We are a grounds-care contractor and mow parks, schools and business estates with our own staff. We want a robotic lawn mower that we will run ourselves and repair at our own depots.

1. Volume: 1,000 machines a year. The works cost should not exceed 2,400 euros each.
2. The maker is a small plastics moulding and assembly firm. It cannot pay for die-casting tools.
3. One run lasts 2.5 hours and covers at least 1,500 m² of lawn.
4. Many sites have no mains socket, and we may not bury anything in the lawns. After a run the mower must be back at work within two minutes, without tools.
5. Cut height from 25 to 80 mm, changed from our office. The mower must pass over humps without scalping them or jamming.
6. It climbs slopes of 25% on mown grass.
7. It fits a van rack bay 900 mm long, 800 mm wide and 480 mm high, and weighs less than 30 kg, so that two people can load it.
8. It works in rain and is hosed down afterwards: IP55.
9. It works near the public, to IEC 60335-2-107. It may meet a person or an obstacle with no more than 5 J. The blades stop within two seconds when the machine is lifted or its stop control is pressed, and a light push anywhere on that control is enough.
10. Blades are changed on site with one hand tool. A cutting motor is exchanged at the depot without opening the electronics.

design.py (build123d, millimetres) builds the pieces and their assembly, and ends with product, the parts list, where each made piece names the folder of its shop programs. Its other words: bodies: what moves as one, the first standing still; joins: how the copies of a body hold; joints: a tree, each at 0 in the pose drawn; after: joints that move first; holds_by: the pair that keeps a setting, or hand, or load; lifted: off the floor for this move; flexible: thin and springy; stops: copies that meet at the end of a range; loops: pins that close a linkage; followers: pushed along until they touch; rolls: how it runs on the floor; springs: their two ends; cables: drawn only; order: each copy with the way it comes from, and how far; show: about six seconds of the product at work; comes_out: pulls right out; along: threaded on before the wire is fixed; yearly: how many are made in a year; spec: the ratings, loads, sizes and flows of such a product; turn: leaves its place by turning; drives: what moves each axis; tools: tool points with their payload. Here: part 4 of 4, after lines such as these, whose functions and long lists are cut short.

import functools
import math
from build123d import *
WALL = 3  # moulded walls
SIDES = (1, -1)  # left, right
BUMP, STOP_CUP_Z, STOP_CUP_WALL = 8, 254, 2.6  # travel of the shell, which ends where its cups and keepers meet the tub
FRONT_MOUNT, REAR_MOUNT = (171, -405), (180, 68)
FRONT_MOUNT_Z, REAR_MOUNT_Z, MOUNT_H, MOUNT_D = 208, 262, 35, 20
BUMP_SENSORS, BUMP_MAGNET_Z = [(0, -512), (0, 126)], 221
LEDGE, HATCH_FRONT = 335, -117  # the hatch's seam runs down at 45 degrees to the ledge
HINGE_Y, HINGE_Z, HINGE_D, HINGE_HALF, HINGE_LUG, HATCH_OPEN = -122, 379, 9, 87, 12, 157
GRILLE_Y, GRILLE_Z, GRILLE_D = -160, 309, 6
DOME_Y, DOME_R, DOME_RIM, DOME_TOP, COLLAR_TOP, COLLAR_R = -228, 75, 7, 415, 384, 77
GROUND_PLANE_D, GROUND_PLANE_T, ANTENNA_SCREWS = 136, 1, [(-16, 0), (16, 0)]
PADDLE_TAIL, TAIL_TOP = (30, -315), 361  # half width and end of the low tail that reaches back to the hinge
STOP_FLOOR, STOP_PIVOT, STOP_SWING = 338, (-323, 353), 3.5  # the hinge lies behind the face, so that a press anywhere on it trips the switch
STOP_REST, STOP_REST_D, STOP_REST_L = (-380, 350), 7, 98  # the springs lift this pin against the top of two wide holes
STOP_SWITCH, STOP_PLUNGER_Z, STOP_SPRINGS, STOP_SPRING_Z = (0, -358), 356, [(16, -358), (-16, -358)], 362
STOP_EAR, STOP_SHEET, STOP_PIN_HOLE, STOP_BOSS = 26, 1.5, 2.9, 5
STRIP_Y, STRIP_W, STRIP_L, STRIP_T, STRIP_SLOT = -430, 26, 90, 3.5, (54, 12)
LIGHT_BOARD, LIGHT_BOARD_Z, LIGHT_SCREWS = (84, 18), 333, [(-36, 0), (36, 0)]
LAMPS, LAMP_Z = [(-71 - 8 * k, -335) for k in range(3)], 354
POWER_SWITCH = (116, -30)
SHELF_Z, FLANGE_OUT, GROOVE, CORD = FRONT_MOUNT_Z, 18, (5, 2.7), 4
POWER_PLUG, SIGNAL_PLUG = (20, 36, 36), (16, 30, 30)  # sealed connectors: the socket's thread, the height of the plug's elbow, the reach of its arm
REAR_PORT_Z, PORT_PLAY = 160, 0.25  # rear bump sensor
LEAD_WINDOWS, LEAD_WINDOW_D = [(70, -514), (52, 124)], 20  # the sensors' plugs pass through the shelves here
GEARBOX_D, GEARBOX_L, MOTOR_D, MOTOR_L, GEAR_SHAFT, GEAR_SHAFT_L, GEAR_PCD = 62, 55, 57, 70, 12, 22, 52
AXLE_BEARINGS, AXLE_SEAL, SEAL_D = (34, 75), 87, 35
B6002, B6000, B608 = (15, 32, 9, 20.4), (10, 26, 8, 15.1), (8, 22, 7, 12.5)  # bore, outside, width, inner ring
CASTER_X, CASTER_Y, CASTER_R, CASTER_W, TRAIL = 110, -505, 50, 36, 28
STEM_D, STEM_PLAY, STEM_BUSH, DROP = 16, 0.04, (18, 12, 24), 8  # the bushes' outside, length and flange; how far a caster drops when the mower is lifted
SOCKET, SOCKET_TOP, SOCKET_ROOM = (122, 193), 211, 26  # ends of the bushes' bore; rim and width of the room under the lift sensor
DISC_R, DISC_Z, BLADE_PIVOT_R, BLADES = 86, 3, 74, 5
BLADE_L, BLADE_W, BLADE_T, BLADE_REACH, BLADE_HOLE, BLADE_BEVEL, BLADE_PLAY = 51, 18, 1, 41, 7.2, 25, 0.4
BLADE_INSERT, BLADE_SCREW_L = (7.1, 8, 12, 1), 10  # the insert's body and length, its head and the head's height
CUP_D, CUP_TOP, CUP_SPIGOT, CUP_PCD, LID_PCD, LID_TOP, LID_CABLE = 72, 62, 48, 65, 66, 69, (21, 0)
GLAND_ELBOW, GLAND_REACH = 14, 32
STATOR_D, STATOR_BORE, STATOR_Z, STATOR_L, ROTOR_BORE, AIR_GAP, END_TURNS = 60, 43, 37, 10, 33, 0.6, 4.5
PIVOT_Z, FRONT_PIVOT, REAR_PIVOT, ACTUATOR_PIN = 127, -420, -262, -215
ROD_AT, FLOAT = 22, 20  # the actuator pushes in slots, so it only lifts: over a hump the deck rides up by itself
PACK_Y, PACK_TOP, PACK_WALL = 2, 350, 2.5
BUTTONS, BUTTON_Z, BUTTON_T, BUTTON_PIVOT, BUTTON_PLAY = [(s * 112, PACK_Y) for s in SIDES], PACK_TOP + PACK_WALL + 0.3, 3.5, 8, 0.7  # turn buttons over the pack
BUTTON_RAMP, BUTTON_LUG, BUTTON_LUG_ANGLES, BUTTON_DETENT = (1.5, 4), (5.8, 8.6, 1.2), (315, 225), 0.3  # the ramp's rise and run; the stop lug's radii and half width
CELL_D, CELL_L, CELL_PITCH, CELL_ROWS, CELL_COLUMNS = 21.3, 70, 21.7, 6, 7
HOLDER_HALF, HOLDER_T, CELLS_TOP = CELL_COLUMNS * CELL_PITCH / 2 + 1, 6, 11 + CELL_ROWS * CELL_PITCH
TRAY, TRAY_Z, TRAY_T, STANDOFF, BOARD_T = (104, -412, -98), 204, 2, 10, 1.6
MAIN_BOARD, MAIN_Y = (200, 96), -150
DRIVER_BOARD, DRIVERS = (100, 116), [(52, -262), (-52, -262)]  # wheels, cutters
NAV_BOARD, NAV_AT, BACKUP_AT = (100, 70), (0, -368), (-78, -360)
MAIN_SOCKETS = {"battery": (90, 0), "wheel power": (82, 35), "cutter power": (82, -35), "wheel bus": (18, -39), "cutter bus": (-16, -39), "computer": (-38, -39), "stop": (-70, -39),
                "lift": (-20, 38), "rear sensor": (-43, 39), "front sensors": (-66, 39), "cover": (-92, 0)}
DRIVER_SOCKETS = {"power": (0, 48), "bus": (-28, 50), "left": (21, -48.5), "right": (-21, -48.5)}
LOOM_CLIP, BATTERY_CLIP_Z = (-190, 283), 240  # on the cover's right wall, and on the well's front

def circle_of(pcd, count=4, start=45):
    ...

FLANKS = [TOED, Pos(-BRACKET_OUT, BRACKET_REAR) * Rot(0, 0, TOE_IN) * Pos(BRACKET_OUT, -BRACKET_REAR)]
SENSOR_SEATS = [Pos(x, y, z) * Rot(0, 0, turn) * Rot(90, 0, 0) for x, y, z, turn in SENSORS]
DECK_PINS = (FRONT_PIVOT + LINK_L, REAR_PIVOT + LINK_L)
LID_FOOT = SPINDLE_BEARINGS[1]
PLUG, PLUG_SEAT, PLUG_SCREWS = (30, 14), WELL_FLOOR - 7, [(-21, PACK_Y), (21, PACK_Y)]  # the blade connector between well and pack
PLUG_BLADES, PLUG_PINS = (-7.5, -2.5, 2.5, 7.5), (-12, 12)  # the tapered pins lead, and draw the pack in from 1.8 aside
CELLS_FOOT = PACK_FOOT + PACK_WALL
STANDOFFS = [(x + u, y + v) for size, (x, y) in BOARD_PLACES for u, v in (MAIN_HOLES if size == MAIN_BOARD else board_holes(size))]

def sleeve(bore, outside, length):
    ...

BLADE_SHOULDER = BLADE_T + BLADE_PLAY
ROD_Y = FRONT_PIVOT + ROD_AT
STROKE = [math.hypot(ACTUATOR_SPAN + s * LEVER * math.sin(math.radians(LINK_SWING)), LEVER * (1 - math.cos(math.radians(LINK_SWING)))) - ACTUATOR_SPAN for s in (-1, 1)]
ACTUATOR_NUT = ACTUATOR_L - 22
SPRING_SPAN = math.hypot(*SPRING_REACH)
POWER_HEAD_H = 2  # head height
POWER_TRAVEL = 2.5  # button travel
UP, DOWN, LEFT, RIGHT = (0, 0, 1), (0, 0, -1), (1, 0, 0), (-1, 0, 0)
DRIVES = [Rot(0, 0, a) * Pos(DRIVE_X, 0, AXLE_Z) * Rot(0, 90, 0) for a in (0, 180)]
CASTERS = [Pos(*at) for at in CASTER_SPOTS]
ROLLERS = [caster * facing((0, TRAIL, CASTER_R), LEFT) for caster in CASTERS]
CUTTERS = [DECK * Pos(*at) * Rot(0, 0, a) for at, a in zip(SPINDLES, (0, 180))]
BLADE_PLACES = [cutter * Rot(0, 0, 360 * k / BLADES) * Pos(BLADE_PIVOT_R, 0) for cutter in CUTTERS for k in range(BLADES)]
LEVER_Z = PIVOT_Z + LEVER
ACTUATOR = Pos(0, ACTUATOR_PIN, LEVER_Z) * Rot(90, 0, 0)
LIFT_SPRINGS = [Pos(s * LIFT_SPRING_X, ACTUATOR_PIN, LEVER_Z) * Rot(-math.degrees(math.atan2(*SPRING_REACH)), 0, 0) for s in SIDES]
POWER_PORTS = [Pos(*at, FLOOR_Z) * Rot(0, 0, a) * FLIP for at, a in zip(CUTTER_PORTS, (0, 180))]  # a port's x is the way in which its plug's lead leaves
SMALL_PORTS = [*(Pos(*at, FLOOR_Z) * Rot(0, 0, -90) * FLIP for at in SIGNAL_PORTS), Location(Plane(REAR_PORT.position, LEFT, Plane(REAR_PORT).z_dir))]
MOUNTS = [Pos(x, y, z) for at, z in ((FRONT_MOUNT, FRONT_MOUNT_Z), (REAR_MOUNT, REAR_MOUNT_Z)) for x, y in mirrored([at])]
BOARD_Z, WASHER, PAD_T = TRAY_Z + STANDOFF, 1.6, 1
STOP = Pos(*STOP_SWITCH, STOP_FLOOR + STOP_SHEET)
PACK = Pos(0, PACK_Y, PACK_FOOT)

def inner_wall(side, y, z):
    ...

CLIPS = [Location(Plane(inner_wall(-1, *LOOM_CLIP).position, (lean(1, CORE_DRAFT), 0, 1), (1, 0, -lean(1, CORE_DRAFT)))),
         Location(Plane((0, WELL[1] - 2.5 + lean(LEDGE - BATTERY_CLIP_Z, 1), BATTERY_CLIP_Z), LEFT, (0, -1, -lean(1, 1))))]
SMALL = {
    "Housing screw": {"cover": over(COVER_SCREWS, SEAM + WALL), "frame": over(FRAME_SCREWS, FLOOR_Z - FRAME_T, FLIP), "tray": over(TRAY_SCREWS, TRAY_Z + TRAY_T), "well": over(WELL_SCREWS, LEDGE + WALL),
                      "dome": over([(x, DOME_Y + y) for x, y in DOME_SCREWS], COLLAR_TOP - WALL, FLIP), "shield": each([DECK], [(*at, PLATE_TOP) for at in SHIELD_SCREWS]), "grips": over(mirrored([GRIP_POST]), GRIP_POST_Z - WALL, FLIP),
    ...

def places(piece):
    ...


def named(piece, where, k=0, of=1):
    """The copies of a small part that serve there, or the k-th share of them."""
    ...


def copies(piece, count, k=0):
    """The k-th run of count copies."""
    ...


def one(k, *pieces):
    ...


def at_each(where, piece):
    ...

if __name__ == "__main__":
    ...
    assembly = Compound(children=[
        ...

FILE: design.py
        *at_each(places("Washer M6"), sleeve(6.4, 12, WASHER)),  # Washer M6
        *at_each(places("Catch magnet"), sleeve(0, 10, 3)),  # Catch magnet
    ])


BLUE, BLACK, GREY, STEEL = "#27347c plastic", "#26282b plastic", "#44474d plastic", "stainless steel"
GEAR_MOTOR = "brushless planetary gear motor 62 mm, 24 V, 45 W, 80:1 gearbox, 37.5 rpm, 8 N m, Hall sensors, thermistor, keyed shaft, flat spring-applied brake 44 x 12 of 0.1 N m on the motor's end, 24 V, 5 W"  # 0.55 m/s: the mower carries 3.8 J into a bump
CUTTER_MOTOR = "frameless torque motor 60 x 10, bore 33, 0.5 N m, Hall sensors, thermistor in the winding, wound for 24 V, 2800 rpm, 7.5 A"
LIFT_UNIT = "electric linear actuator 24 V, 500 N, 1.5 mm/s, stroke 22, self-locking lead screw, Hall counter, end switches, IP66"
MOUNT_UNIT = "waisted rubber buffer mount 20 x 35 M6, two tapped holes"
STOP_UNIT = "sealed plunger switch M12, two normally closed contacts that open at 1 mm of 4, 2.5 N, 24 V 2 A, IP67"
SONAR_UNIT = "waterproof ultrasonic sensor 40 kHz, 5 V, bezel 25, with its barbed rubber sleeve"
POWER_UNIT = "panel push button 16 mm, latching, flush, 3 A, IP65 with its panel seal"
POWER_SOCKET = "sealed hybrid panel socket M20, 3 poles of 20 A and 6 for signals, rear mounting, with leads and nut, IP67"
SIGNAL_SOCKET = "sealed panel socket M12 A, 8 poles, 2 A, thread M16, rear mounting, with leads and nut, IP67"
CELL_UNIT = "lithium-ion cell block 7S6P 21700 of 5.8 Ah, 25.2 V, 34.8 Ah, with protection board and thermistor"


def made(name, material, finish, **more):
    return {name: {"folder": name.lower().replace(" ", "_"), "material": material, "finish": finish, **more}}


def unit(name, material, finish, grams, **more):
    return {"bought": name, "material": material, "finish": finish, "grams": grams, **more}


def thread(d, pitch, start, end, spots=((0, 0),), male=False):
    return [{"male": male, "d": d, "pitch": pitch, "from": [*at, start], "to": [*at, end]} for at in spots]


def spot(place, *at):
    return [round(v, 3) for v in (place * Pos(*at)).position]


def put(what, way=UP, travel=40):
    return {"put": [what] if isinstance(what, str) else what, "from": list(way), "travel": travel}


def group(name, first, *steps):
    return {"group": name, "steps": [{"put": [first] if isinstance(first, str) else first}, *steps]}


def hinge(name, on, moves, at, axis, **more):
    return {"name": name, "type": "hinge", "on": on, "moves": moves, "at": list(at), "axis": list(axis), **more}


def rings(bearing, n):
    return one(n, f"{bearing} bearing inner", f"{bearing} bearing outer")


def back(way):
    return tuple(-v for v in way)


def axis_of(place, way=UP):
    return tuple(round(v, 5) for v in (place * Pos(*way)).position - place.position)


def cable(d, colour, *corners, first="chassis", last="chassis"):
    """A lead along straight runs with round bends; its last bend and its end may ride on another body."""
    points, through = [Vector(*c) for c in corners], []
    ways = [(b - a).normalized() for a, b in zip(points, points[1:])]
    through.append((points[0], ways[0]))
    for corner, a, b in zip(points[1:], ways, ways[1:]):
        run = 3.3 * d * math.tan(math.radians(a.get_angle(b)) / 2)
        through += [(corner - a * run, a), (corner + b * run, b)]
    through.append((points[-1], ways[-1]))
    through = [p for k, p in enumerate(through) if not k or (p[0] - through[k - 1][0]).length > 1]
    return {"d": d, "finish": f"{colour} rubber", "through": [[last if k >= len(through) - 3 else first, [round(v, 1) for v in p], [round(v, 3) for v in way]] for k, (p, way) in enumerate(through)]}


def socket(board, name, rise):
    """The mouth of a socket and the corner above it."""
    (x, y), (u, v) = ((0, MAIN_Y), MAIN_SOCKETS[name]) if board == "main" else (NAV_AT, name) if board == "computer" else (DRIVERS[board], DRIVER_SOCKETS[name])
    return [(x + u, y + v, BOARD_Z + 9), (x + u, y + v, rise)]


def arch(d, colour, start, end):
    return cable(d, colour, *start, *end[::-1])


def inside_port(port, rise):
    """The corner over a floor socket, and its back."""
    return [(*spot(port, 0, 0, 0)[:2], rise), spot(port, 0, 0, -WALL - 9)]


def plug_lead(port, size, run):
    """Where the lead leaves an angled plug, and a corner this far on."""
    return [spot(port, size[2] + u, 0, size[1]) for u in (0, run)]


def loom(d, colour, lane, *onward):
    """A lead of the cover's loom: from the one plug in a service loop to the clip on the wall, and from there to its part."""
    (x, y, _), z = socket("main", "cover", 0)[0], LOOM_CLIP[1] + lane
    wall = spot(CLIPS[0], lane, 0, 4.2)[0]
    return cable(d, colour, (x, y - 0.7 * lane, BOARD_Z + 9), (x, y - 0.7 * lane, z), (x, -85, z), (wall, -85, z), (wall, -218, z), (-30, -218, z), *onward)


def sensor_lead(start, lane):
    """Along the nose shelf, down through its window, and back to the plug that the three front sensors share."""
    (x, y), plug = LEAD_WINDOWS[0], plug_lead(SMALL_PORTS[1], SIGNAL_PLUG, 0)[0]
    return cable(3, "grey", *start, (x, y + lane, start[-1][2]), (x, y + lane, plug[2]), plug)


POLES = (("red", 1), ("black", -1))
PACK_LEAD = 4.5  # silicone wire of 4 mm2


def pack_leads(colour, s):
    """Inside the pack: from the cells' end to the protection board, and from there down to the socket."""
    floor, top, end = CELLS_FOOT, CELLS_FOOT + CELLS_TOP, CELL_COLUMNS * CELL_PITCH / 2
    y, tab, pad = PACK_Y + CELL_L / 2 - 2.5, s * (end - 8), s * 38
    return [cable(PACK_LEAD, colour, (tab, y, top - 0.5), (tab, y, top + 14.5), (pad, y, top + 14.5), (pad, y, top - 0.5), first="pack", last="pack"),
            cable(PACK_LEAD, colour, (s * 60, PACK_Y, top + 3), (s * (end + 3), PACK_Y, top + 3), (s * (end + 3), PACK_Y, floor + 3), (s * 19, PACK_Y, floor + 3), first="pack", last="pack")]


def battery_lead(colour, s):
    """From the well's plug up its front through the clip, and in a service loop to the main board."""
    x, y = s * PLUG_BLADES[-1], spot(CLIPS[1], 0, 0, 4.2)[1]
    mouth, corner = ((u - 3.6 * s, v, z) for u, v, z in socket("main", "battery", 306 + 3 * s))
    return cable(5, colour, (x, PACK_Y, PLUG_SEAT - 2), (x, PACK_Y, 154), (x, y + 1, 154), (x, y - 1, corner[2]), corner, mouth)


HANDS = ("left", "right")
OUTWARD = (LEFT, RIGHT)
UNLATCHED = {"left latch.turn": -90, "right latch.turn": 90}


def drive_steps(k):
    out = OUTWARD[k]
    # No press goes through the balls: the inner bearing goes onto the axle by its inner ring and into the housing by its outer one, and the outer bearing is pressed on both
    return [
        group(f"axle {k}", f"Axle-{k + 1}", put(rings("Axle", 2 * k), out, 110)),
        group(f"drive {k}", f"Axle housing-{k + 1}", put(f"@axle {k}", back(out), 140), put(rings("Axle", 2 * k + 1), out, 65), put(one(k, "Axle circlip"), out, 60), put(one(k, "Axle seal"), out, 55),
              put(one(k, "Wheel gearbox", "Wheel motor", "Gearbox shaft"), back(out), 30), put(copies("Bonded seal", 4, k), out, 10), put(named("Screw M5x12", "gearboxes", k, 2), out, 20), put(one(k, "Drive gasket"), back(out), 130)),
        put(copies("Insert", 4, k), out, 15), put(f"@drive {k}", out, 150), put(named("Screw M5x12", "drives", k, 2), out, 20),
    ]


def wheel_steps(k):
    out = OUTWARD[k]
    # the tyre is moulded onto the wheel, not slid on
    return [put(one(k, "Wheel key"), DOWN, 8), put(one(k, "Wheel hub"), out, 45), group(f"wheel {k}", f"Wheel-{k + 1}", put(one(k, "Tyre"), out, 55)), put(f"@wheel {k}", out, 50),
            put(one(k, "Wheel washer"), out, 25), put(one(k, "Wheel nut"), out, 25), put(one(k, "Hub cap"), out, 20)]


def caster_steps(k):
    lower, upper = copies("Stem bush", 2, k)
    return [
        put(lower, DOWN, 15), put(upper, UP, 35),
        group(f"roller {k}", f"Caster wheel-{k + 1}", put(rings("Caster", 2 * k), LEFT, 12), put(one(k, "Bearing spacer"), RIGHT, 35), put(rings("Caster", 2 * k + 1), RIGHT, 12)),
        group(f"caster {k}", f"Caster fork-{k + 1}", put(one(k, "Caster stem"), UP, 20), put(one(k, "Stem magnet"), UP, 10), put(named("Nut M8", "stems", k, 2), DOWN, 15), put(f"@roller {k}", DOWN, 70),
              put(copies("Fork spacer", 2, k), DOWN, 60), put(one(k, "Caster axle"), LEFT, 85), put(named("Nut M8", "rollers", k, 2), RIGHT, 15)),
        put(f"@caster {k}", DOWN, 95), put(one(k, "Stem circlip"), UP, 20), put(one(k, "Lift sensor"), UP, 15), put(named("Small screw", "casters", k, 2), UP, 15),
    ]


def port_steps(kind, ports):
    ways = [axis_of(port) for port in ports]
    return [step for k, out in enumerate(ways) for step in (put(one(k, f"{kind} socket"), back(out), 25), put(one(k, f"{kind} socket nut"), out, 20))]


def plug_steps(kind, ports):
    return [put(one(k, f"{kind} plug"), axis_of(port), 12) for k, port in enumerate(ports)]


def spindle_steps(k):
    return [
        group(f"rotor {k}", f"Cutter shaft-{k + 1}", put(one(k, "Rotor sleeve"), UP, 35), put(one(k, "Cutter rotor"), UP, 35), put(rings("Cutter", 2 * k + 1), UP, 12)),
        group(f"lid {k}", f"Motor lid-{k + 1}", put(one(k, "Lid seal"), DOWN, 10)),
        group(f"spindle {k}", f"Motor cup-{k + 1}", put(rings("Cutter", 2 * k), UP, 45), put(one(k, "Cutter stator", "Cutter windings", "Cutter Hall board"), UP, 35), put(f"@rotor {k}", UP, 65),
              put(one(k, "Preload washer"), UP, 10), put(f"@lid {k}", UP, 15), put(copies("Lid screw", 4, k), UP, 20), put(one(k, "Cable gland"), UP, 15), put(one(k, "Key"), OUTWARD[k], 5)),
    ]


def disc_steps(k):
    return [
        group(f"disc {k}", f"Disc-{k + 1}", put(copies("Blade insert", BLADES, k), DOWN, 12)),
        put(one(k, "Disc hub"), DOWN, 30), put(f"@disc {k}", DOWN, 20), put(one(k, "Clamp plate"), DOWN, 10), put(named("Screw M4x10", "discs", k, 2), DOWN, 15),
        put(copies("Blade", BLADES, k), DOWN, 10), put(copies("Blade screw", BLADES, k), DOWN, 20),
    ]


def crank_steps(k):
    """Two cranks are welded to their tube and reamed in line, and then take their bushes."""
    cranks = [put(crank, out, 10) for crank, out in zip(copies("Lift crank", 2, k), OUTWARD)]
    bushes = [put(bush, axis_of(place), 6) for where, spots in SMALL["Bush"].items() for bush, place in zip(named("Bush", where, k, 2), spots[2 * k:])]
    return group(f"cranks {k}", f"Link tie-{k + 1}", *cranks, *bushes)


def linkage_steps():
    pins = [step for n in range(4) for step in (put(f"Deck pin-{n + 3}", OUTWARD[n % 2], 15), *clip_steps("levers", n, 4))]
    return [
        crank_steps(0), crank_steps(1),
        group("linkage", "Drag link-1", put("@cranks 0", RIGHT, 10), put("@cranks 1", RIGHT, 10), put("Drag link-2", RIGHT, 10), *pins,
              put(["Lift actuator-1", "Actuator rod-1"]), put(named("Long spacer", "rod")), put("Rod pin-1", LEFT, 95), *clip_steps("rod", 0, 1)),
        put("@linkage", DOWN, 80), put(copies("Short spacer", 4), DOWN, 30),
        *(step for k, spacer in enumerate(named("Long spacer", "actuator")) for step in (group(f"spring {k}", spacer, put(one(k, "Lift spring"), OUTWARD[k], 35)), {"put": [f"@spring {k}"], "path": [[0, 100, 0], [0, 0, -90]]})),
        *(step for k in range(3) for step in (put(one(k, "Pivot shaft"), LEFT, 115), *clip_steps("pivots", k, 3))),
    ]


def clip_steps(where, k, of):
    shares = len(SMALL["E-clip"][where]) // of
    return [put(clip, back(axis_of(place, LEFT)), 8) for clip, place in zip(named("E-clip", where, k, of), SMALL["E-clip"][where][k * shares:])]


def flank_steps(k):
    hand, out = HANDS[k].title(), axis_of(FLANKS[k], OUTWARD[k])
    return [
        group(f"flank {k}", f"{hand} bracket-1", put(f"{hand} guard-1", DOWN, 60), put(named("Nut M5", "guards", k, 2), back(out), 25), put(named("Screw M5x16", "guards", k, 2), DOWN, 20)),
        put(f"@flank {k}", out, 40), put([f"Bracket bolt-{k + n}" for n in (1, 3)], out, 70), put(named("Washer M6", "brackets", k, 2), back(out), 20), put([f"Nut M6-{k + n}" for n in (1, 3)], back(out), 15), put(f"{hand} grip-1", UP, 30),
    ]


def lift_spring_ends(place):
    return {"from": ["chassis", spot(place, 0, 0, 0)], "to": ["deck", spot(place, 0, 0, SPRING_SPAN)]}


product = {
    "name": "Wire-free robotic lawn mower",
    "yearly": 1000,
    "pieces": {
        **made("Shell", "ASA", BLUE), **made("Left grip", "ASA", BLUE), **made("Right grip", "ASA", BLUE),
        **made("Left bracket", "PP-GF30", GREY), **made("Right bracket", "PP-GF30", GREY), **made("Left guard", "PP", GREY), **made("Right guard", "PP", GREY),
        **made("Core cover", "ASA", BLACK), **made("Hatch", "ASA", BLACK), **made("Dome", "PC", "#0e1218 plastic"), **made("Front insert", "PC", "#121412 plastic"),
        **made("Stop paddle", "ASA", "#e0283a plastic"), **made("Light strip", "PC", "#cfeedd plastic"),
        **made("Tub", "PP-GF30", BLACK), **made("Deck", "PP-GF30", BLACK), **made("Disc", "PA6-GF30", GREY), **made("Axle housing", "PA6-GF30", BLACK),
        **made("Wheel", "PP-GF30", "#d2b01e plastic"), **made("Hub cap", "PP", "#d2b01e plastic"), **made("Tyre", "TPE", "black rubber"), **made("Caster wheel", "PA6", BLACK),
        **made("Battery well", "PC-ABS V0", GREY), **made("Pack case", "PC-ABS V0", BLACK), **made("Pack lid", "PC-ABS V0", BLACK), **made("Turn button", "PA6", GREY),
        **made("Drive gasket", "rubber EPDM", "black rubber"), **made("Stop spring", "stainless steel 304", STEEL),
        **made("Lift frame", "stainless steel 304", STEEL), **made("Deck hanger", "stainless steel 304", STEEL), **made("Board tray", "aluminium 5052-H32", "aluminium"), **made("Ground plane", "aluminium 5052-H32", "aluminium"),
        **made("Caster fork", "stainless steel 304", STEEL), **made("Stop bracket", "stainless steel 304", STEEL), **made("Tail guard", "stainless steel 304", STEEL), **made("Lift crank", "stainless steel 304", STEEL), **made("Drag link", "stainless steel 304", STEEL),
        **made("Link tie", "stainless steel 304", STEEL), **made("Rod pin", "stainless steel 420", STEEL), **made("Motor plate", "aluminium 6061-T6", "aluminium"), **made("Wheel hub", "aluminium 6061-T6", "aluminium"),
        **made("Blade", "stainless steel 420", STEEL), **made("Clamp plate", "stainless steel 304", STEEL),
        **made("Axle", "stainless steel 431", STEEL), **made("Caster stem", "stainless steel 303", STEEL), **made("Cutter shaft", "stainless steel 303", STEEL),
        **made("Pivot shaft", "stainless steel 420", STEEL), **made("Link pin", "stainless steel 420", STEEL), **made("Deck pin", "stainless steel 303", STEEL),
        **made("Motor cup", "aluminium 6061-T6", "aluminium"), **made("Motor lid", "aluminium 6061-T6", "aluminium"), **made("Rotor sleeve", "aluminium 6061-T6", "aluminium"), **made("Disc hub", "aluminium 6061-T6", "aluminium"),
        **made("Main board", "FR4", "green"), **made("Driver board", "FR4", "green"), **made("Light board", "FR4", "green"),
        "Wheel gearbox": unit(GEAR_MOTOR, "steel", "steel", 780, threads=thread(5, 0.8, 0, -10, circle_of(GEAR_PCD))),
        "Wheel motor": unit(GEAR_MOTOR, "steel and copper", "black paint", 800), "Gearbox shaft": unit(GEAR_MOTOR, "steel C45", "steel", 30),
        "Cutter stator": unit(CUTTER_MOTOR, "laminated silicon steel", "steel", 68), "Cutter windings": unit(CUTTER_MOTOR, "copper, potted", "copper", 42),
        "Cutter Hall board": unit(CUTTER_MOTOR, "glass-epoxy board", "green", 2.4), "Cutter rotor": unit(CUTTER_MOTOR, "steel ring with neodymium magnets", "nickel", 54),
        "Lift actuator": unit(LIFT_UNIT, "aluminium", "black paint", 380), "Actuator rod": unit(LIFT_UNIT, "steel C45", "chrome", 60),
        "Lift spring": unit("extension spring 1.2 x 11 x 70, stainless, 0.45 N/mm, 6 N initial tension", "stainless spring steel 301", STEEL, 13),
        "Mount foot": unit(MOUNT_UNIT, "zinc steel", "zinc steel", 8, threads=thread(6, 1, 0, 10)), "Mount head": unit(MOUNT_UNIT, "zinc steel", "zinc steel", 8, threads=thread(6, 1, 0, 10)),
        "Mount rubber": unit(MOUNT_UNIT, "rubber", "black rubber", 6),
        "Cell block": unit(CELL_UNIT, "lithium-ion cells in holders", "#3a9a6e plastic", 3200), "Protection board": unit(CELL_UNIT, "FR4", "green", 70),
        "Well plug": unit("battery blade connector, 4 poles, 60 A, plug with two guide pins, potted, IP67", "PBT and copper", BLACK, 14), "Pack socket": unit("battery blade connector, 4 poles, 60 A, socket", "PBT and copper", BLACK, 12),
        "Navigation computer": unit("navigation computer 5 V 8 W with RTK receiver, LTE modem, inertial sensor, audio amplifier and backup charger", "FR4", "green", 130),
        "Backup cell": unit("lithium polymer cell 103450, 3.7 V, 2000 mAh, with protection and thermistor", "lithium polymer", "aluminium", 36),
        "Cell pad": unit("double-sided foam tape 36 x 52 x 1", "foam", "black rubber", 0.3),
        "Satellite antenna": unit("dual-band GNSS patch antenna 60 mm, active, 3.3 V", "ceramic", "white", 95, threads=thread(3, 0.5, 0, 7, ANTENNA_SCREWS)),
        "Cellular antenna": unit("LTE antenna 28 x 28, self-adhesive", "FR4", "black", 5),
        "Loudspeaker": unit("waterproof loudspeaker 57 x 17, 8 ohm, 3 W, with adhesive gasket", "zinc steel", "black", 52),
        "Ultrasonic sensor": unit(SONAR_UNIT, "ABS", "#34363a plastic", 13), "Sensor sleeve": unit(SONAR_UNIT, "rubber EPDM", "black rubber", 1),
        "Bump sensor": unit("potted three-axis Hall sensor with flange, 3.3 V, IP67", "PBT", BLACK, 8),
        "Lift sensor": unit("potted Hall proximity sensor 33 x 9 with flange, 3.3 V, on at 5 mm and off at 10 from a 6 x 3 magnet, IP67", "PBT", BLACK, 12),
        "Stop switch": unit(STOP_UNIT, "PBT", BLACK, 12, threads=thread(12, 1, -4, -14, male=True)), "Stop plunger": unit(STOP_UNIT, "acetal", "white", 1),
        "Stop switch nut": unit("panel nut M12 x 1", "nickel brass", "nickel", 1.4, threads=thread(12, 1, 0, 3)),
        "Power switch": unit(POWER_UNIT, "stainless steel 304", STEEL, 13.7, threads=thread(16, 1, 0, -15, male=True)), "Power button": unit(POWER_UNIT, "stainless steel 304", STEEL, 2.3),
        "Power switch nut": unit(POWER_UNIT, "nickel brass", "nickel", 2.4, threads=thread(16, 1, -2, -5)),
        "Lamp": {"bought": "LED 5", "finish": "clear"},
        "Cable gland": unit("elbow gland 90 degrees M12 x 1.5 for 4 to 7 mm cable, polyamide, with its sealing ring, IP68", "pa6", "light grey", 7, threads=thread(12, 1.5, 0, -8, male=True)),
        "Cutter socket": unit(POWER_SOCKET, "pa6 and brass", BLACK, 18, threads=thread(20, 1.5, 0, 6, male=True) + thread(16, 1, 6, 15, male=True)), "Cutter socket nut": unit(POWER_SOCKET, "pa6", BLACK, 1, threads=thread(20, 1.5, 0, 4)),
        "Signal socket": unit(SIGNAL_SOCKET, "nickel brass", "nickel", 18, threads=thread(16, 1.5, 0, 6, male=True) + thread(12, 1, 6, 15, male=True)), "Signal socket nut": unit(SIGNAL_SOCKET, "nickel brass", "nickel", 3, threads=thread(16, 1.5, 0, 3)),
        "Cutter plug": unit("angled hybrid cable plug, 3 poles of 20 A and 6 for signals, with its locking ring, IP67", "pa6 and brass", BLACK, 24, threads=thread(16, 1, 7, 15)),
        "Signal plug": unit("angled cable plug M12 A, 8 poles, 2 A, moulded on, with its locking ring, IP67", "TPU and brass", BLACK, 14, threads=thread(12, 1, 7, 15)),
        "Cable clip": unit("self-adhesive flat cable clip 26 x 16, nylon", "pa6", "white", 1.2), "Drain seal": unit("self-adhesive EPDM foam washer 7 x 15 x 6", "foam", "black rubber", 0.2),
        "Vent": unit("membrane vent M12 x 1.5, with its sealing ring, IP68", "pa6", "light grey", 3, threads=thread(12, 1.5, 0, -8, male=True)),
        "Gland nut": unit("locknut M12 x 1.5, nylon", "pa6", "light grey", 1, threads=thread(12, 1.5, 0, 5)),
        "Well seal": unit("closed-cell EPDM sponge cord 2.5 mm, 0.16 N/mm at a third squeezed, spliced to a ring 550 long", "foam", "black rubber", 1.4), "Lid seal": {"bought": "ORING 57x1.5"}, "Switch seal": {"bought": "ORING 12x1.5"},
        "Pack foam": unit("self-adhesive EPDM foam tape 4 x 4, butted to a ring", "foam", "black rubber", 1), "Bonded seal": unit("bonded seal M5, 5.7 x 9 x 1, nitrile lip", "stainless steel 304", STEEL, 0.3),
        "Pack strap": unit("webbing carrying strap 20 x 1.5, two eyelets 140 apart", "polyester webbing", "black fabric", 6),
        "Preload washer": unit("wave spring washer 21 x 25.5 for a 26 mm bearing, 1.6 free, 30 N at 0.8", "spring steel", "blackened steel", 0.4, flexible=True),
        "Wave washer": unit("wave spring washer 8.4 x 14, stainless, 1.5 free, 12 N at 0.7", "stainless spring steel 301", STEEL, 0.15, flexible=True),
        "Hatch pin": unit("grooved pin ISO 8741 3 x 20, grooved over half its length, stainless", "stainless steel 303", STEEL, 1.1), "Paddle pin": unit(f"ground stainless rod 3 x {2 * PADDLE_TAIL[0]}", "stainless steel 303", STEEL, 3.4),
        "Rest pin": unit(f"ground stainless rod 3 x {STOP_REST_L}", "stainless steel 303", STEEL, 5.5),
        "Cord seal": unit("closed-cell EPDM sponge cord 4 mm, 0.25 N/mm at a third squeezed, spliced to a ring", "foam", "black rubber", 10),
        "Dome seal": unit("closed-cell EPDM sponge cord 2.5 mm, 0.16 N/mm at a third squeezed, spliced to a ring 460 long", "foam", "black rubber", 1.1),
        "Axle seal": unit("rotary shaft seal 15 x 35 x 7, type AS, nbr", "rubber", "black rubber", 8),
        **{f"{name} bearing {ring}": unit(f"sealed ball bearing {number}-2RS, {size[0]} x {size[1]} x {size[2]}", "bearing steel 100Cr6", "steel", round(grams * share, 1))
           for name, number, size, grams in (("Axle", 6002, B6002, 30), ("Cutter", 6000, B6000, 19), ("Caster", 608, B608, 12)) for ring, share in (("inner", 0.3), ("outer", 0.7))},
        "Axle circlip": unit("shaft circlip DIN 471 15 x 1, groove 14.3 x 1.1", "spring steel", STEEL, 0.7, flexible=True), "Stem circlip": unit("shaft circlip DIN 471 16 x 1, groove 15.2 x 1.1, stainless", "stainless spring steel 301", STEEL, 0.8, flexible=True),
        "E-clip": {"bought": "DIN6799 6", "finish": STEEL, "flexible": True}, "Key": unit("parallel key DIN6885 A 3 x 3 x 10, steel C45", "steel C45", "bright steel", 0.66),
        "Bush": unit("flanged plain bush 8 x 10 x 4, flange 15, plastic", "filled pa6 with solid lubricant", "dark grey plastic", 0.3),
        "Stem bush": unit("flanged plain bush 16 x 18 x 13, flange 24, plastic", "filled pa6 with solid lubricant", "dark grey plastic", 1.2), "Wheel key": unit("parallel key DIN6885 A 4 x 4 x 20, stainless", "stainless steel 316", STEEL, 2.4),
        "Long spacer": unit("nylon spacer 8.2 x 12 x 31", "pa6", "white", 2.1), "Short spacer": unit("nylon spacer 8.2 x 14 x 10.8", "pa6", "white", 1.2),
        "Bearing spacer": unit("spacer sleeve 8.2 x 12 x 22, stainless", "stainless steel 303", STEEL, 10), "Fork spacer": unit("spacer sleeve 8.2 x 12 x 13, stainless", "stainless steel 303", STEEL, 6.1),
        "Blade screw": unit("shoulder screw M5 x 10 for mower blades, shoulder 7 x 1.4, low head, class 10.9, zinc flake", "alloy steel 42CrMo4", "zinc steel", 3.9, threads=thread(5, 0.8, -BLADE_SHOULDER, -BLADE_SCREW_L, male=True)),
        "Blade insert": unit("headed heat-set insert M5, 7.1 x 8, head 12 x 1, stainless", "stainless steel 303", STEEL, 2, threads=thread(5, 0.8, 0, BLADE_INSERT[1] + BLADE_INSERT[3])),
        "Button washer": unit("penny washer M4, 16 x 1.2, stainless", "stainless steel 304", STEEL, 1.8), "Keeper washer": unit("penny washer M8, 40 x 2, stainless", "stainless steel 304", STEEL, 19),
        "Wheel washer": unit("large washer ISO7093 M10, 30 x 2.5, stainless", "stainless steel 304", STEEL, 12.2),
        "Bump magnet": {"bought": "MAGNET 10x5"}, "Catch magnet": {"bought": "MAGNET 10x3"}, "Stem magnet": {"bought": "MAGNET 6x3"},
        "Insert": {"bought": "INSERT M5x8"}, "Keeper insert": {"bought": "INSERT M8x10"}, "Standoff": {"bought": "STANDOFF M3x10"},
        # Every screw that goes into a tapped hole or an insert carries a locking patch, which these names leave out
        **{name: {"bought": size, "finish": STEEL} for name, size in {
            "Housing screw": "TAPPING 4.2x13", "Small screw": "TAPPING 2.9x9.5", "Board screw": "ISO7045 M3x6", "Lid screw": "ISO4762 M3x16", "Bracket bolt": "ISO4762 M6x65", "Caster axle": "ISO4762 M8x80",
            **{f"Screw {size}": f"ISO7380 {size}" for size in ("M4x10", "M4x12", "M5x12", "M5x16", "M6x12", "M6x35", "M8x12")}, **{f"Nut {size}": f"ISO7040 {size}" for size in ("M5", "M6", "M8")},
            "Wheel nut": "ISO7040 M10", "Washer M4": "ISO7089 M4", "Washer M6": "ISO7089 M6"}.items()},
    },
    "bodies": {
        "chassis": ["Tub-1"],
        "shell": [*one(0, "Shell", "Left grip", "Right grip", "Left bracket", "Right bracket", "Left guard", "Right guard"), *copies("Bracket bolt", 4), *copies("Nut M6", 4), *named("Screw M5x16", "guards"), *named("Nut M5", "guards"),
                  *copies("Keeper insert", 4), *copies("Keeper washer", 4), *copies("Screw M8x12", 4),
                  *copies("Mount head", 4), *copies("Screw M6x35", 2), *named("Screw M6x12", "shell"), *named("Washer M6", "shell"), *named("Washer M6", "brackets"), *named("Housing screw", "grips"), *copies("Bump magnet", 2)],
        **{f"{hand} wheel": [*one(k, "Gearbox shaft", "Axle", "Axle circlip", "Wheel key", "Wheel hub", "Wheel", "Tyre", "Wheel washer", "Wheel nut", "Hub cap"), *copies("Axle bearing inner", 2, k)] for k, hand in enumerate(HANDS)},
        **{f"{hand} fork": [*one(k, "Caster stem", "Stem circlip", "Stem magnet", "Caster fork", "Bearing spacer", "Caster axle"), *copies("Caster bearing inner", 2, k), *copies("Fork spacer", 2, k),
                            *named("Nut M8", "stems", k, 2), *named("Nut M8", "rollers", k, 2)] for k, hand in enumerate(HANDS)},
        **{f"{hand} roller": [f"Caster wheel-{k + 1}", *copies("Caster bearing outer", 2, k)] for k, hand in enumerate(HANDS)},
        **{f"{end} links": [*copies("Lift crank", 2, k), f"Link tie-{k + 1}", *(bush for where in SMALL["Bush"] for bush in named("Bush", where, k, 2))] for k, end in enumerate(("front", "rear"))},
        "drag links": [*copies("Drag link", 2), *copies("Deck pin", 6)[2:], *named("E-clip", "levers")], "rod pin": ["Rod pin-1", *named("E-clip", "rod"), *named("Long spacer", "rod")],
        "actuator": ["Lift actuator-1"], "actuator rod": ["Actuator rod-1"],
        "deck": [*one(0, "Deck", "Motor plate", "Deck hanger", "Link pin"), *copies("Deck pin", 2), *named("E-clip", "links"), *named("E-clip", "deck"), *named("Housing screw", "shield"), *named("Screw M5x16", "hanger"), *named("Nut M5", "hanger"),
                 *named("Screw M4x12", "cups"), *copies("Lid screw", 8), *copies("Cutter bearing outer", 4),
                 *(name for k in range(2) for name in one(k, "Motor cup", "Motor lid", "Lid seal", "Cable gland", "Preload washer", "Cutter stator", "Cutter windings", "Cutter Hall board"))],
        **{f"{hand} disc": [*one(k, "Cutter shaft", "Rotor sleeve", "Cutter rotor", "Key", "Disc hub", "Clamp plate", "Disc"), *copies("Cutter bearing inner", 2, k), *copies("Blade screw", BLADES, k), *copies("Blade insert", BLADES, k),
                            *named("Screw M4x10", "discs", k, 2)] for k, hand in enumerate(HANDS)},
        **{f"blade {n + 1}": [f"Blade-{n + 1}"] for n in range(2 * BLADES)},
        "hatch": ["Hatch-1", *named("Catch magnet", "hatch")],
        "pack": [*one(0, "Pack case", "Pack lid", "Pack socket", "Cell block", "Protection board", "Pack strap", "Pack foam"), *named("Small screw", "pack"), *named("Housing screw", "strap"), *named("Washer M4", "strap")],
        **{f"{hand} latch": one(k, "Turn button") for k, hand in enumerate(HANDS)},
        "paddle": one(0, "Stop paddle", "Paddle pin", "Rest pin"), "plunger": ["Stop plunger-1"], "button": ["Power button-1"],
    },

    "joins": [
        *([f"{name} bearing outer-{n + 1}", f"{seat}-{n // 2 + 1}", "press"] for name, seat in (("Axle", "Axle housing"), ("Caster", "Caster wheel")) for n in range(4)),
        *([f"Axle bearing inner-{n + 1}", f"Axle-{n // 2 + 1}", "press"] for n in range(4)),
        *([name, "Tub-1", "press"] for name in copies("Stem bush", 4)),
        # The inserts are knurled, and melted in
        *([name, "Tub-1", "press"] for name in copies("Insert", 8)), *([name, "Shell-1", "press"] for name in copies("Keeper insert", 4)),
        *([name, f"Disc-{k + 1}", "press"] for k in range(2) for name in copies("Blade insert", BLADES, k)),
        *([f"Lift crank-{n + 1}", f"Link tie-{n // 2 + 1}", "weld"] for n in range(4)),
        *([f"{a}-{k + 1}", f"{b}-{k + 1}", how] for k in range(2) for a, b, how in (
            ("Axle seal", "Axle housing", "press"), ("Tyre", "Wheel", "overmould"), ("Hub cap", "Wheel", "snap"), ("Cutter stator", "Motor cup", "glue"), ("Cutter rotor", "Rotor sleeve", "glue"),
            ("Rotor sleeve", "Cutter shaft", "press"), ("Stem magnet", "Caster stem", "glue"))),
        *([f"Cutter bearing outer-{2 * k + 1}", f"Motor cup-{k + 1}", "press"] for k in range(2)), *([f"Cutter bearing inner-{2 * k + 2}", f"Cutter shaft-{k + 1}", "press"] for k in range(2)),
        *([bush, f"Lift crank-{n + 1}", "press"] for where in SMALL["Bush"] for n, bush in enumerate(named("Bush", where))),
        *([name, "Board tray-1", "press"] for name in copies("Standoff", len(STANDOFFS))), ["Cell pad-1", "Board tray-1", "glue"], ["Backup cell-1", "Cell pad-1", "glue"],
        *([name, "Core cover-1", "press"] for name in copies("Sensor sleeve", 4) + copies("Hatch pin", 2)),
        *([name, "Core cover-1", "glue"] for name in one(0, "Light strip", "Front insert", "Loudspeaker", "Cellular antenna", "Catch magnet", "Cable clip") + copies("Lamp", 3)),
        ["Cable clip-2", "Battery well-1", "glue"], ["Drain seal-1", "Battery well-1", "glue"],
        ["Catch magnet-2", "Hatch-1", "glue"], *([name, "Shell-1", "glue"] for name in copies("Bump magnet", 2)),
        *([pin, "Stop paddle-1", "press"] for pin in one(0, "Paddle pin", "Rest pin")),  # and the walls of the paddle's pocket keep them in
        ["Pack socket-1", "Pack case-1", "glue"], ["Cell block-1", "Pack case-1", "glue"], ["Protection board-1", "Cell block-1", "glue"], ["Pack foam-1", "Pack case-1", "glue"],
        ["Well plug-1", "Battery well-1", "glue"], ["Pack lid-1", "Pack case-1", "glue"],  # both screwed, and bedded in sealant
    ],
    "joints": [
        *(hinge(f"{hand} wheel", "chassis", f"{hand} wheel", spot(DRIVES[k], 0, 0, sum(AXLE_BEARINGS) / 2), LEFT) for k, hand in enumerate(HANDS)),
        *({"name": f"{hand} swivel", "type": "turn-slide", "on": "chassis", "moves": f"{hand} fork", "at": spot(CASTERS[k], 0, 0, sum(SOCKET) / 2), "axis": list(UP), "range": {"slide": [-DROP, 0]}, "lifted": True, "holds_by": "load"}
          for k, hand in enumerate(HANDS)),
        *(hinge(f"{hand} caster", f"{hand} fork", f"{hand} roller", spot(ROLLERS[k], 0, 0, 0), LEFT) for k, hand in enumerate(HANDS)),
        hinge("actuator swing", "chassis", "actuator", (0, ACTUATOR_PIN, LEVER_Z), LEFT),
        {"name": "cut height", "type": "slide", "on": "actuator", "moves": "actuator rod", "at": spot(ACTUATOR, 0, 0, ACTUATOR_NUT), "axis": [0, -1, 0], "range": [round(v, 2) for v in STROKE]},
        hinge("front links", "chassis", "front links", (0, FRONT_PIVOT, PIVOT_Z), LEFT), hinge("rear links", "chassis", "rear links", (0, REAR_PIVOT, PIVOT_Z), LEFT),
        hinge("deck", "front links", "deck", (0, DECK_PINS[0], PIVOT_Z), LEFT), hinge("drag links", "front links", "drag links", (0, FRONT_PIVOT, LEVER_Z), LEFT),
        {"name": "float", "type": "turn-slide", "on": "drag links", "moves": "rod pin", "at": [0, ROD_Y, LEVER_Z], "axis": [0, 1, 0], "about": list(LEFT), "range": {"slide": [0, FLOAT]}, "after": {"cut height": round(STROKE[0], 2)}},
        *(hinge(f"{hand} cutter", "deck", f"{hand} disc", spot(CUTTERS[k], 0, 0, STATOR_Z), UP) for k, hand in enumerate(HANDS)),
        *(hinge(f"blade {n + 1}", f"{HANDS[n // BLADES]} disc", f"blade {n + 1}", spot(place, 0, 0, BLADE_T / 2), UP) for n, place in enumerate(BLADE_PLACES)),
        # The shell has no guide: it floats on its rubber mounts, as far sideways as lengthwise, and lifts to its keepers' washers
        {"name": "bumper", "type": "slide", "on": "chassis", "moves": "shell", "at": [*FRONT_MOUNT, FRONT_MOUNT_Z + MOUNT_H / 2], "axis": [0, 1, 0], "range": [-BUMP, BUMP]},
        hinge("hatch", "chassis", "hatch", (0, HINGE_Y, HINGE_Z), LEFT, range=[0, HATCH_OPEN], holds_by="hand"),  # shut, two magnets hold it; open, it lies past centre on the dome
        *({"name": f"{hand} latch", "type": "turn-slide", "on": "chassis", "moves": f"{hand} latch", "at": [*BUTTONS[k], BUTTON_Z + BUTTON_T / 2], "axis": list(UP), "after": {"hatch": 110},
           "range": {"turn": sorted((0, UNLATCHED[f"{hand} latch.turn"])), "slide": [0, BUTTON_DETENT + 0.05]}, "holds_by": one(k, "Wave washer", "Turn button")} for k, hand in enumerate(HANDS)),
        {"name": "battery", "type": "slide", "on": "chassis", "moves": "pack", "at": spot(PACK, 0, 0, 80), "axis": list(UP), "range": [0, 170], "comes_out": True, "holds_by": "hand", "after": {"hatch": 110, **UNLATCHED}},
        hinge("stop", "chassis", "paddle", (0, *STOP_PIVOT), LEFT, range=[0, STOP_SWING]),
        {"name": "stop plunger", "type": "slide", "on": "chassis", "moves": "plunger", "at": spot(STOP, 0, 0, 6), "axis": list(DOWN), "range": [0, 4]},
        {"name": "power", "type": "slide", "on": "chassis", "moves": "button", "at": [*POWER_SWITCH, LEDGE + POWER_HEAD_H], "axis": list(DOWN), "range": [0, POWER_TRAVEL]},
    ],
    "loops": [{"between": bodies, "at": [0, y, z], "axis": list(LEFT)} for bodies, y, z in ((["actuator rod", "rod pin"], ROD_Y, LEVER_Z), (["rear links", "drag links"], REAR_PIVOT, LEVER_Z), (["rear links", "deck"], DECK_PINS[1], PIVOT_Z))],
    "followers": [{"joint": "stop plunger", "between": ["Stop plunger-1", "Stop paddle-1"], "toward": -1}, {"joint": "float.slide", "between": ["Rod pin-1", "Drag link-1"], "toward": -1},
                  *({"joint": f"{hand} latch.slide", "between": [f"Turn button-{k + 1}", "Core cover-1"], "toward": -1} for k, hand in enumerate(HANDS))],
    "stops": [{"joint": "hatch", "at": 0, "between": ["Hatch-1", "Core cover-1"]}, {"joint": "hatch", "at": HATCH_OPEN, "between": ["Hatch-1", "Dome-1"]}, {"joint": "battery", "at": 0, "between": ["Pack case-1", "Battery well-1"]},
              {"joint": "stop", "at": 0, "between": ["Rest pin-1", "Stop bracket-1"]}, {"joint": "stop", "at": STOP_SWING, "between": ["Stop paddle-1", "Core cover-1"]},
              *({"joint": "bumper", "at": s * BUMP, "between": ["Shell-1", "Tub-1"]} for s in SIDES), *({"joint": "float.slide", "at": end, "between": ["Rod pin-1", "Drag link-1"]} for end in (0, FLOAT)),
              *({"joint": joint, "at": end, "between": [f"Turn button-{k + 1}", "Core cover-1"]} for k, (joint, angle) in enumerate(UNLATCHED.items()) for end in (0, angle)),
              *({"joint": f"{hand} swivel.slide", "at": end, "between": [f"{piece}-{k + 1}", bush]} for k, hand in enumerate(HANDS) for end, piece, bush in zip((0, -DROP), ("Caster stem", "Stem circlip"), copies("Stem bush", 2, k)))],
    "springs": [
        *({"copy": f"Lift spring-{k + 1}", **lift_spring_ends(place)} for k, place in enumerate(LIFT_SPRINGS)),
        *({"copy": f"Stop spring-{k + 1}", "from": ["chassis", [*at, STOP_FLOOR + STOP_SHEET]], "to": ["paddle", [*at, STOP_SPRING_Z]]} for k, at in enumerate(STOP_SPRINGS)),
        *({"copy": f"Mount rubber-{k + 1}", "from": ["chassis", spot(place, 0, 0, 2)], "to": ["shell", spot(place, 0, 0, MOUNT_H - 2)]} for k, place in enumerate(MOUNTS)),
    ],
    "drives": [
        *({"joint": f"{hand} wheel", "by": one(k, "Wheel gearbox", "Gearbox shaft"), "rated": 8, "peak": 15, "speed": 225} for k, hand in enumerate(HANDS)),
        *({"joint": f"{hand} cutter", "by": one(k, "Cutter stator", "Cutter rotor"), "rated": 0.5, "peak": 1.0, "speed": 16800} for k, hand in enumerate(HANDS)),
        {"joint": "cut height", "by": ["Lift actuator-1", "Actuator rod-1"], "rated": 500, "peak": 600, "speed": 1.5},
    ],
    "tools": [{"on": f"Disc-{k + 1}", "at": spot(cutter, 0, 0, 0), "payload_kg": 0} for k, cutter in enumerate(CUTTERS)],
    "rolls": {"along": [0, -1, 0], "wheels": [*([f"{hand} wheel", f"Tyre-{k + 1}"] for k, hand in enumerate(HANDS)), *([f"{hand} caster", f"Caster wheel-{k + 1}"] for k, hand in enumerate(HANDS))]},
    # Rails: the pack gives 25.2 V, 41 A at all peaks together, through the well's 60 A plug to the main board. Each drive rail has its fuse, suppressor diode and 30 A relay.
    #   The relays' coil current runs through the power switch and both contacts of the stop switch; 220 ohms from that coil feed precharge each rail.
    #   A diode across each relay's contact blocks the pack, and takes the motors' braking current back to it when the relay has dropped.
    #   Cutter rail, 25.2 V, fused at 30 A: the cutter driver and its two frameless motors, 7.5 A each, 15 A peak, through contacts of 20 A and more.
    #   Wheel rail, 25.2 V, fused at 15 A: the wheel driver and its two gear motors, 2.2 A each, 4.2 A peak; and the lift bridge on the main board with the actuator and its counter, 1 A.
    #     Phases, Hall lines and thermistor share one cable a motor, at the wheels with the brake's leads too. The drivers brake on the windings, chopped to the peak current.
    #     The wheels' spring-applied brakes, 0.2 A each, are let go by the wheel driver from this rail, and hold when it is dead.
    #   Switched rail, 25.2 V, fused at 2 A: the converters, and through the bus cables the drivers' logic and gates, so that they still brake when the relays have dropped.
    #   5 V, 2 A, from the main board's converter: navigation computer, four ultrasonic sensors, light board.
    #   3.3 V, 0.1 A: controller, tilt sensor, CAN bus, lamps, two bump sensors and two lift sensors. A caster that drops, a shell that rises or a broken sensor lead opens the relays and brakes the discs.
    #   The computer feeds the satellite antenna, the loudspeaker and the backup cell, which keeps it tracking while the mower is off.
    #   Every lead that leaves the core unplugs outside it. Those of the cover and the well are long enough to be plugged with the cover held 150 above its seat.
    "cables": [
        *(lead for colour, s in POLES for lead in (*pack_leads(colour, s), battery_lead(colour, s))),
        arch(6, "red", socket("main", "wheel power", 250), socket(0, "power", 250)), arch(7, "red", socket("main", "cutter power", 258), socket(1, "power", 258)),
        arch(3, "grey", socket("main", "wheel bus", 238), socket(0, "bus", 238)), arch(3, "grey", socket("main", "cutter bus", 238), socket(1, "bus", 238)),
        cable(6, "black", *socket(0, "left", 250), (122, -290, 250), (122, 42, 250), (118, 42, 140), (38, 42, 140), (32, 22, 140)),
        cable(6, "black", *socket(0, "right", 266), (-110, -290, 266), (-110, 42, 266), (-110, 42, 140), (-38, 42, 140), (-32, 22, 140)),
        cable(7, "black", *socket(1, "left", 276), *inside_port(POWER_PORTS[0], 276)), cable(7, "black", *socket(1, "right", 250), (-116, -270, 250), *inside_port(POWER_PORTS[1], 250)),
        *(cable(7, "black", *plug_lead(port, POWER_PLUG, 40), *(spot(cutter, LID_CABLE[0] + GLAND_REACH + u, 0, LID_TOP + GLAND_ELBOW) for u in (28, -GLAND_REACH)), last="deck") for port, cutter in zip(POWER_PORTS, CUTTERS)),
        *(cable(6, "black", *(spot(cutter, *LID_CABLE, z) for z in (LID_TOP + GLAND_ELBOW, LID_FOOT - 4)), first="deck", last="deck") for cutter in CUTTERS),  # their bared cores, through the elbows to the windings
        arch(4, "black", socket("main", "lift", 240), inside_port(SMALL_PORTS[0], 240)[::-1]),
        cable(4, "black", *plug_lead(SMALL_PORTS[0], SIGNAL_PLUG, 7), (0, -135, 176), (0, -185, 176), (0, -208, 166)),
        cable(4, "grey", *socket("main", "rear sensor", 244), (-99, -70, 244), (-99, 58, 244), (-99, 58, REAR_PORT_Z), (0, 58, REAR_PORT_Z), spot(SMALL_PORTS[2], 0, 0, -WALL - 9)),
        cable(4, "grey", spot(SMALL_PORTS[2], SIGNAL_PLUG[2], 0, SIGNAL_PLUG[1]), (*LEAD_WINDOWS[1], REAR_PORT_Z), (*LEAD_WINDOWS[1], SHELF_Z + 7), (12, BUMP_SENSORS[1][1], SHELF_Z + 7)),
        arch(4, "grey", socket("main", "front sensors", 242), inside_port(SMALL_PORTS[1], 242)[::-1]),
        sensor_lead([(12, BUMP_SENSORS[0][1] - 2, SHELF_Z + 7)], 0), sensor_lead([(CASTER_X - 15, CASTER_Y - 6, SOCKET_TOP + 6)], -3),
        sensor_lead([(15 - CASTER_X, CASTER_Y + 6, SOCKET_TOP + 6), (35, CASTER_Y + 6, SOCKET_TOP + 6)], 3),
        arch(4, "white", socket("main", "computer", 246), socket("computer", (-21, 29), 246)),
        cable(3, "yellow", *socket("main", "stop", 266), (40, -189, 266), (40, -300, 294), (*STOP_SWITCH, 294), spot(STOP, 0, 0, -27)),
        cable(3, "yellow", *socket("main", "stop", 272), (POWER_SWITCH[0], -120, 272), (*POWER_SWITCH, 272), (*POWER_SWITCH, LEDGE - 32)),
        *(loom(3, "grey", 3 * k - 10, spot(seat, 0, 0, -48), spot(seat, 0, 0, -22)) for k, seat in enumerate(SENSOR_SEATS)),
        *(loom(2, "green", 2 * k + 1.5, (*at, 322), (*at, LAMP_Z - 3)) for k, at in enumerate(LAMPS)),
        *(loom(1.5, colour, 8.2 + 0.8 * s, *((0.75 * s, y, z) for y, z in ((-400, 300), (-400, LIGHT_BOARD_Z - 2), (STRIP_Y + 5, LIGHT_BOARD_Z - 2)))) for colour, s in POLES),
        cable(3, "black", *socket("computer", (45.5, -12), 262), (95, -330, 262), (70, -290, 300), (0, -290, 330), (0, DOME_Y, 330), (0, DOME_Y, COLLAR_TOP + GROUND_PLANE_T)),
        cable(2, "black", *socket("computer", (45.5, 12), 322), (-60, GRILLE_Y - 30, 322), (-105, GRILLE_Y, GRILLE_Z), spot(inner_wall(-1, GRILLE_Y, GRILLE_Z), 0, 0, -2)),
        cable(2, "blue", *socket("computer", (8, 29), GRILLE_Z), (60, GRILLE_Y, GRILLE_Z), spot(inner_wall(1, GRILLE_Y, GRILLE_Z), 0, 0, -17)),
        *(cable(1.5, colour, *socket("computer", (-45, y), 234), (BACKUP_AT[0], NAV_AT[1] + y, 234), (BACKUP_AT[0], NAV_AT[1] + y, TRAY_Z + TRAY_T + PAD_T + 10)) for colour, y in (("red", 2), ("black", -2))),
    ],
    "order": [
        {"put": ["Tub-1"]},
        put("Vent-1", DOWN, 15), put("Gland nut-1", UP, 30), *port_steps("Cutter", POWER_PORTS), *port_steps("Signal", SMALL_PORTS),
        put(copies("Bump sensor", 2)), put(named("Small screw", "sensors"), UP, 15),
        put([name for k in range(4) for name in one(k, "Mount foot", "Mount rubber", "Mount head")]), put(named("Washer M6", "feet"), DOWN, 70), put(named("Screw M6x12", "feet"), DOWN, 70),
        *drive_steps(0), *drive_steps(1),
        put("Lift frame-1", DOWN), put(named("Housing screw", "frame"), DOWN, 20),
        *linkage_steps(), *spindle_steps(0), *spindle_steps(1),
        group("deck", "Motor plate-1", put("Deck hanger-1"), put(named("Screw M5x16", "hanger"), DOWN, 20), put(named("Nut M5", "hanger"), UP, 15), put("Deck-1", DOWN, 20), put(named("Housing screw", "shield"), UP, 20),
              put("@spindle 0"), put("@spindle 1"), put(named("Screw M4x12", "cups"), DOWN, 20)),
        put("@deck", DOWN, 90), *({"put": one(k, "Deck pin"), "path": [[31 * s, 0, 0], [0, -300, 0]]} for k, s in enumerate(SIDES)), *clip_steps("deck", 0, 1), put("Link pin-1", LEFT, 90), *clip_steps("links", 0, 1),
        *plug_steps("Cutter", POWER_PORTS), *plug_steps("Signal", SMALL_PORTS),
        group("tray", "Board tray-1", put(copies("Standoff", len(STANDOFFS)), DOWN, 15), put("Cell pad-1"), put("Backup cell-1")), put("@tray"), put(named("Housing screw", "tray"), UP, 20),
        put(["Main board-1", *copies("Driver board", 2), "Navigation computer-1"]), put(named("Board screw", "boards"), UP, 15),
        group("stop", "Stop bracket-1", put(["Stop switch-1", "Stop plunger-1"]), put(copies("Stop spring", 2)), put("Stop paddle-1"), put("Paddle pin-1", LEFT, 65), put("Rest pin-1", LEFT, 105)),
        group("antenna", "Ground plane-1", put("Satellite antenna-1"), put(named("Board screw", "antenna"), DOWN, 10)),
        group("well", "Battery well-1", put("Well plug-1", DOWN, 25), put(named("Small screw", "plug"), DOWN, 15), put("Drain seal-1", DOWN, 10)),
        group("cover", "Core cover-1", put("Light board-1", DOWN, 130), put(named("Small screw", "light"), DOWN, 15), {"put": ["Front insert-1"], "path": [[0, 8, 0], [0, 0, -130]]}, put("Light strip-1", UP, 10), put(copies("Lamp", 3), DOWN, 15),
              *(put(one(k, "Ultrasonic sensor", "Sensor sleeve"), axis_of(seat), 30) for k, seat in enumerate(SENSOR_SEATS)), put("Loudspeaker-1", RIGHT, 20), put("Cellular antenna-1", LEFT, 20),
              put("Switch seal-1", UP, 10), put("@stop"), put("Stop switch nut-1", DOWN, 30), put("Tail guard-1"), put(named("Small screw", "tail"), UP, 15), put(["Power switch-1", "Power button-1"]), put("Power switch nut-1", DOWN), put("Catch magnet-1", UP, 10),
              put("Dome seal-1", UP, 10), put("@antenna", UP, 10), put("Dome-1"), put(named("Housing screw", "dome"), DOWN, 20), put("Well seal-1", UP, 10), put("@well", UP, 175), put(named("Housing screw", "well"), UP, 20),
              *(put(clip, axis_of(place), 15) for clip, place in zip(copies("Cable clip", 2), CLIPS))),
        put("Cord seal-1", UP, 20), put("@cover", UP, 60), put(named("Housing screw", "cover"), UP, 20),
        *caster_steps(0), *caster_steps(1), *disc_steps(0), *disc_steps(1), *wheel_steps(0), *wheel_steps(1),
        group("shell", "Shell-1", put(copies("Bump magnet", 2), DOWN, 10), put(copies("Keeper insert", 4), DOWN, 15), *flank_steps(0), *flank_steps(1), put(named("Housing screw", "grips"), DOWN, 20)),
        put("@shell", UP, 360), put(named("Washer M6", "shell"), UP, 45), put(copies("Screw M6x35", 2) + named("Screw M6x12", "shell"), UP, 45), put(copies("Keeper washer", 4), DOWN, 15), put(copies("Screw M8x12", 4), DOWN, 20),
        group("pack", "Pack case-1", put("Pack socket-1", UP, 170), put(["Cell block-1", "Protection board-1"], UP, 170), put("Pack lid-1"), put(named("Small screw", "pack"), UP, 15),
              put("Pack strap-1", UP, 10), put(named("Washer M4", "strap"), UP, 10), put(named("Housing screw", "strap"), UP, 20), put("Pack foam-1", DOWN, 170)),
        put("@pack", UP, 175), put(copies("Turn button", 2), UP, 15), put(copies("Wave washer", 2), UP, 15), put(copies("Button washer", 2), UP, 15), put(named("Housing screw", "buttons"), UP, 20),
        group("hatch", "Hatch-1", put("Catch magnet-2", DOWN, 10)), put("@hatch", UP, 50), *(put(pin, out, 25) for pin, out in zip(copies("Hatch pin", 2), OUTWARD)),
    ],
    "show": [
        {"move": {"cut height": -10}, "seconds": 1},
        {"move": {"roll": 500, "left cutter": -2160, "right cutter": -2160}, "seconds": 2.5, "steady": True},
        {"move": {"bumper": BUMP}, "seconds": 0.3}, {"move": {"bumper": 0, "cut height": 10}, "seconds": 1},
        {"move": {"stop": STOP_SWING}, "seconds": 0.3}, {"move": {"stop": 0, "hatch": 110}, "seconds": 0.8}, {"move": UNLATCHED, "seconds": 0.3}, {"move": {"battery": 90}, "seconds": 0.6},
    ],
    "spec": {"grams": 25000, "volts": 25.2, "watts": 270, "run_hours": 2.5, "ip": 55},
}
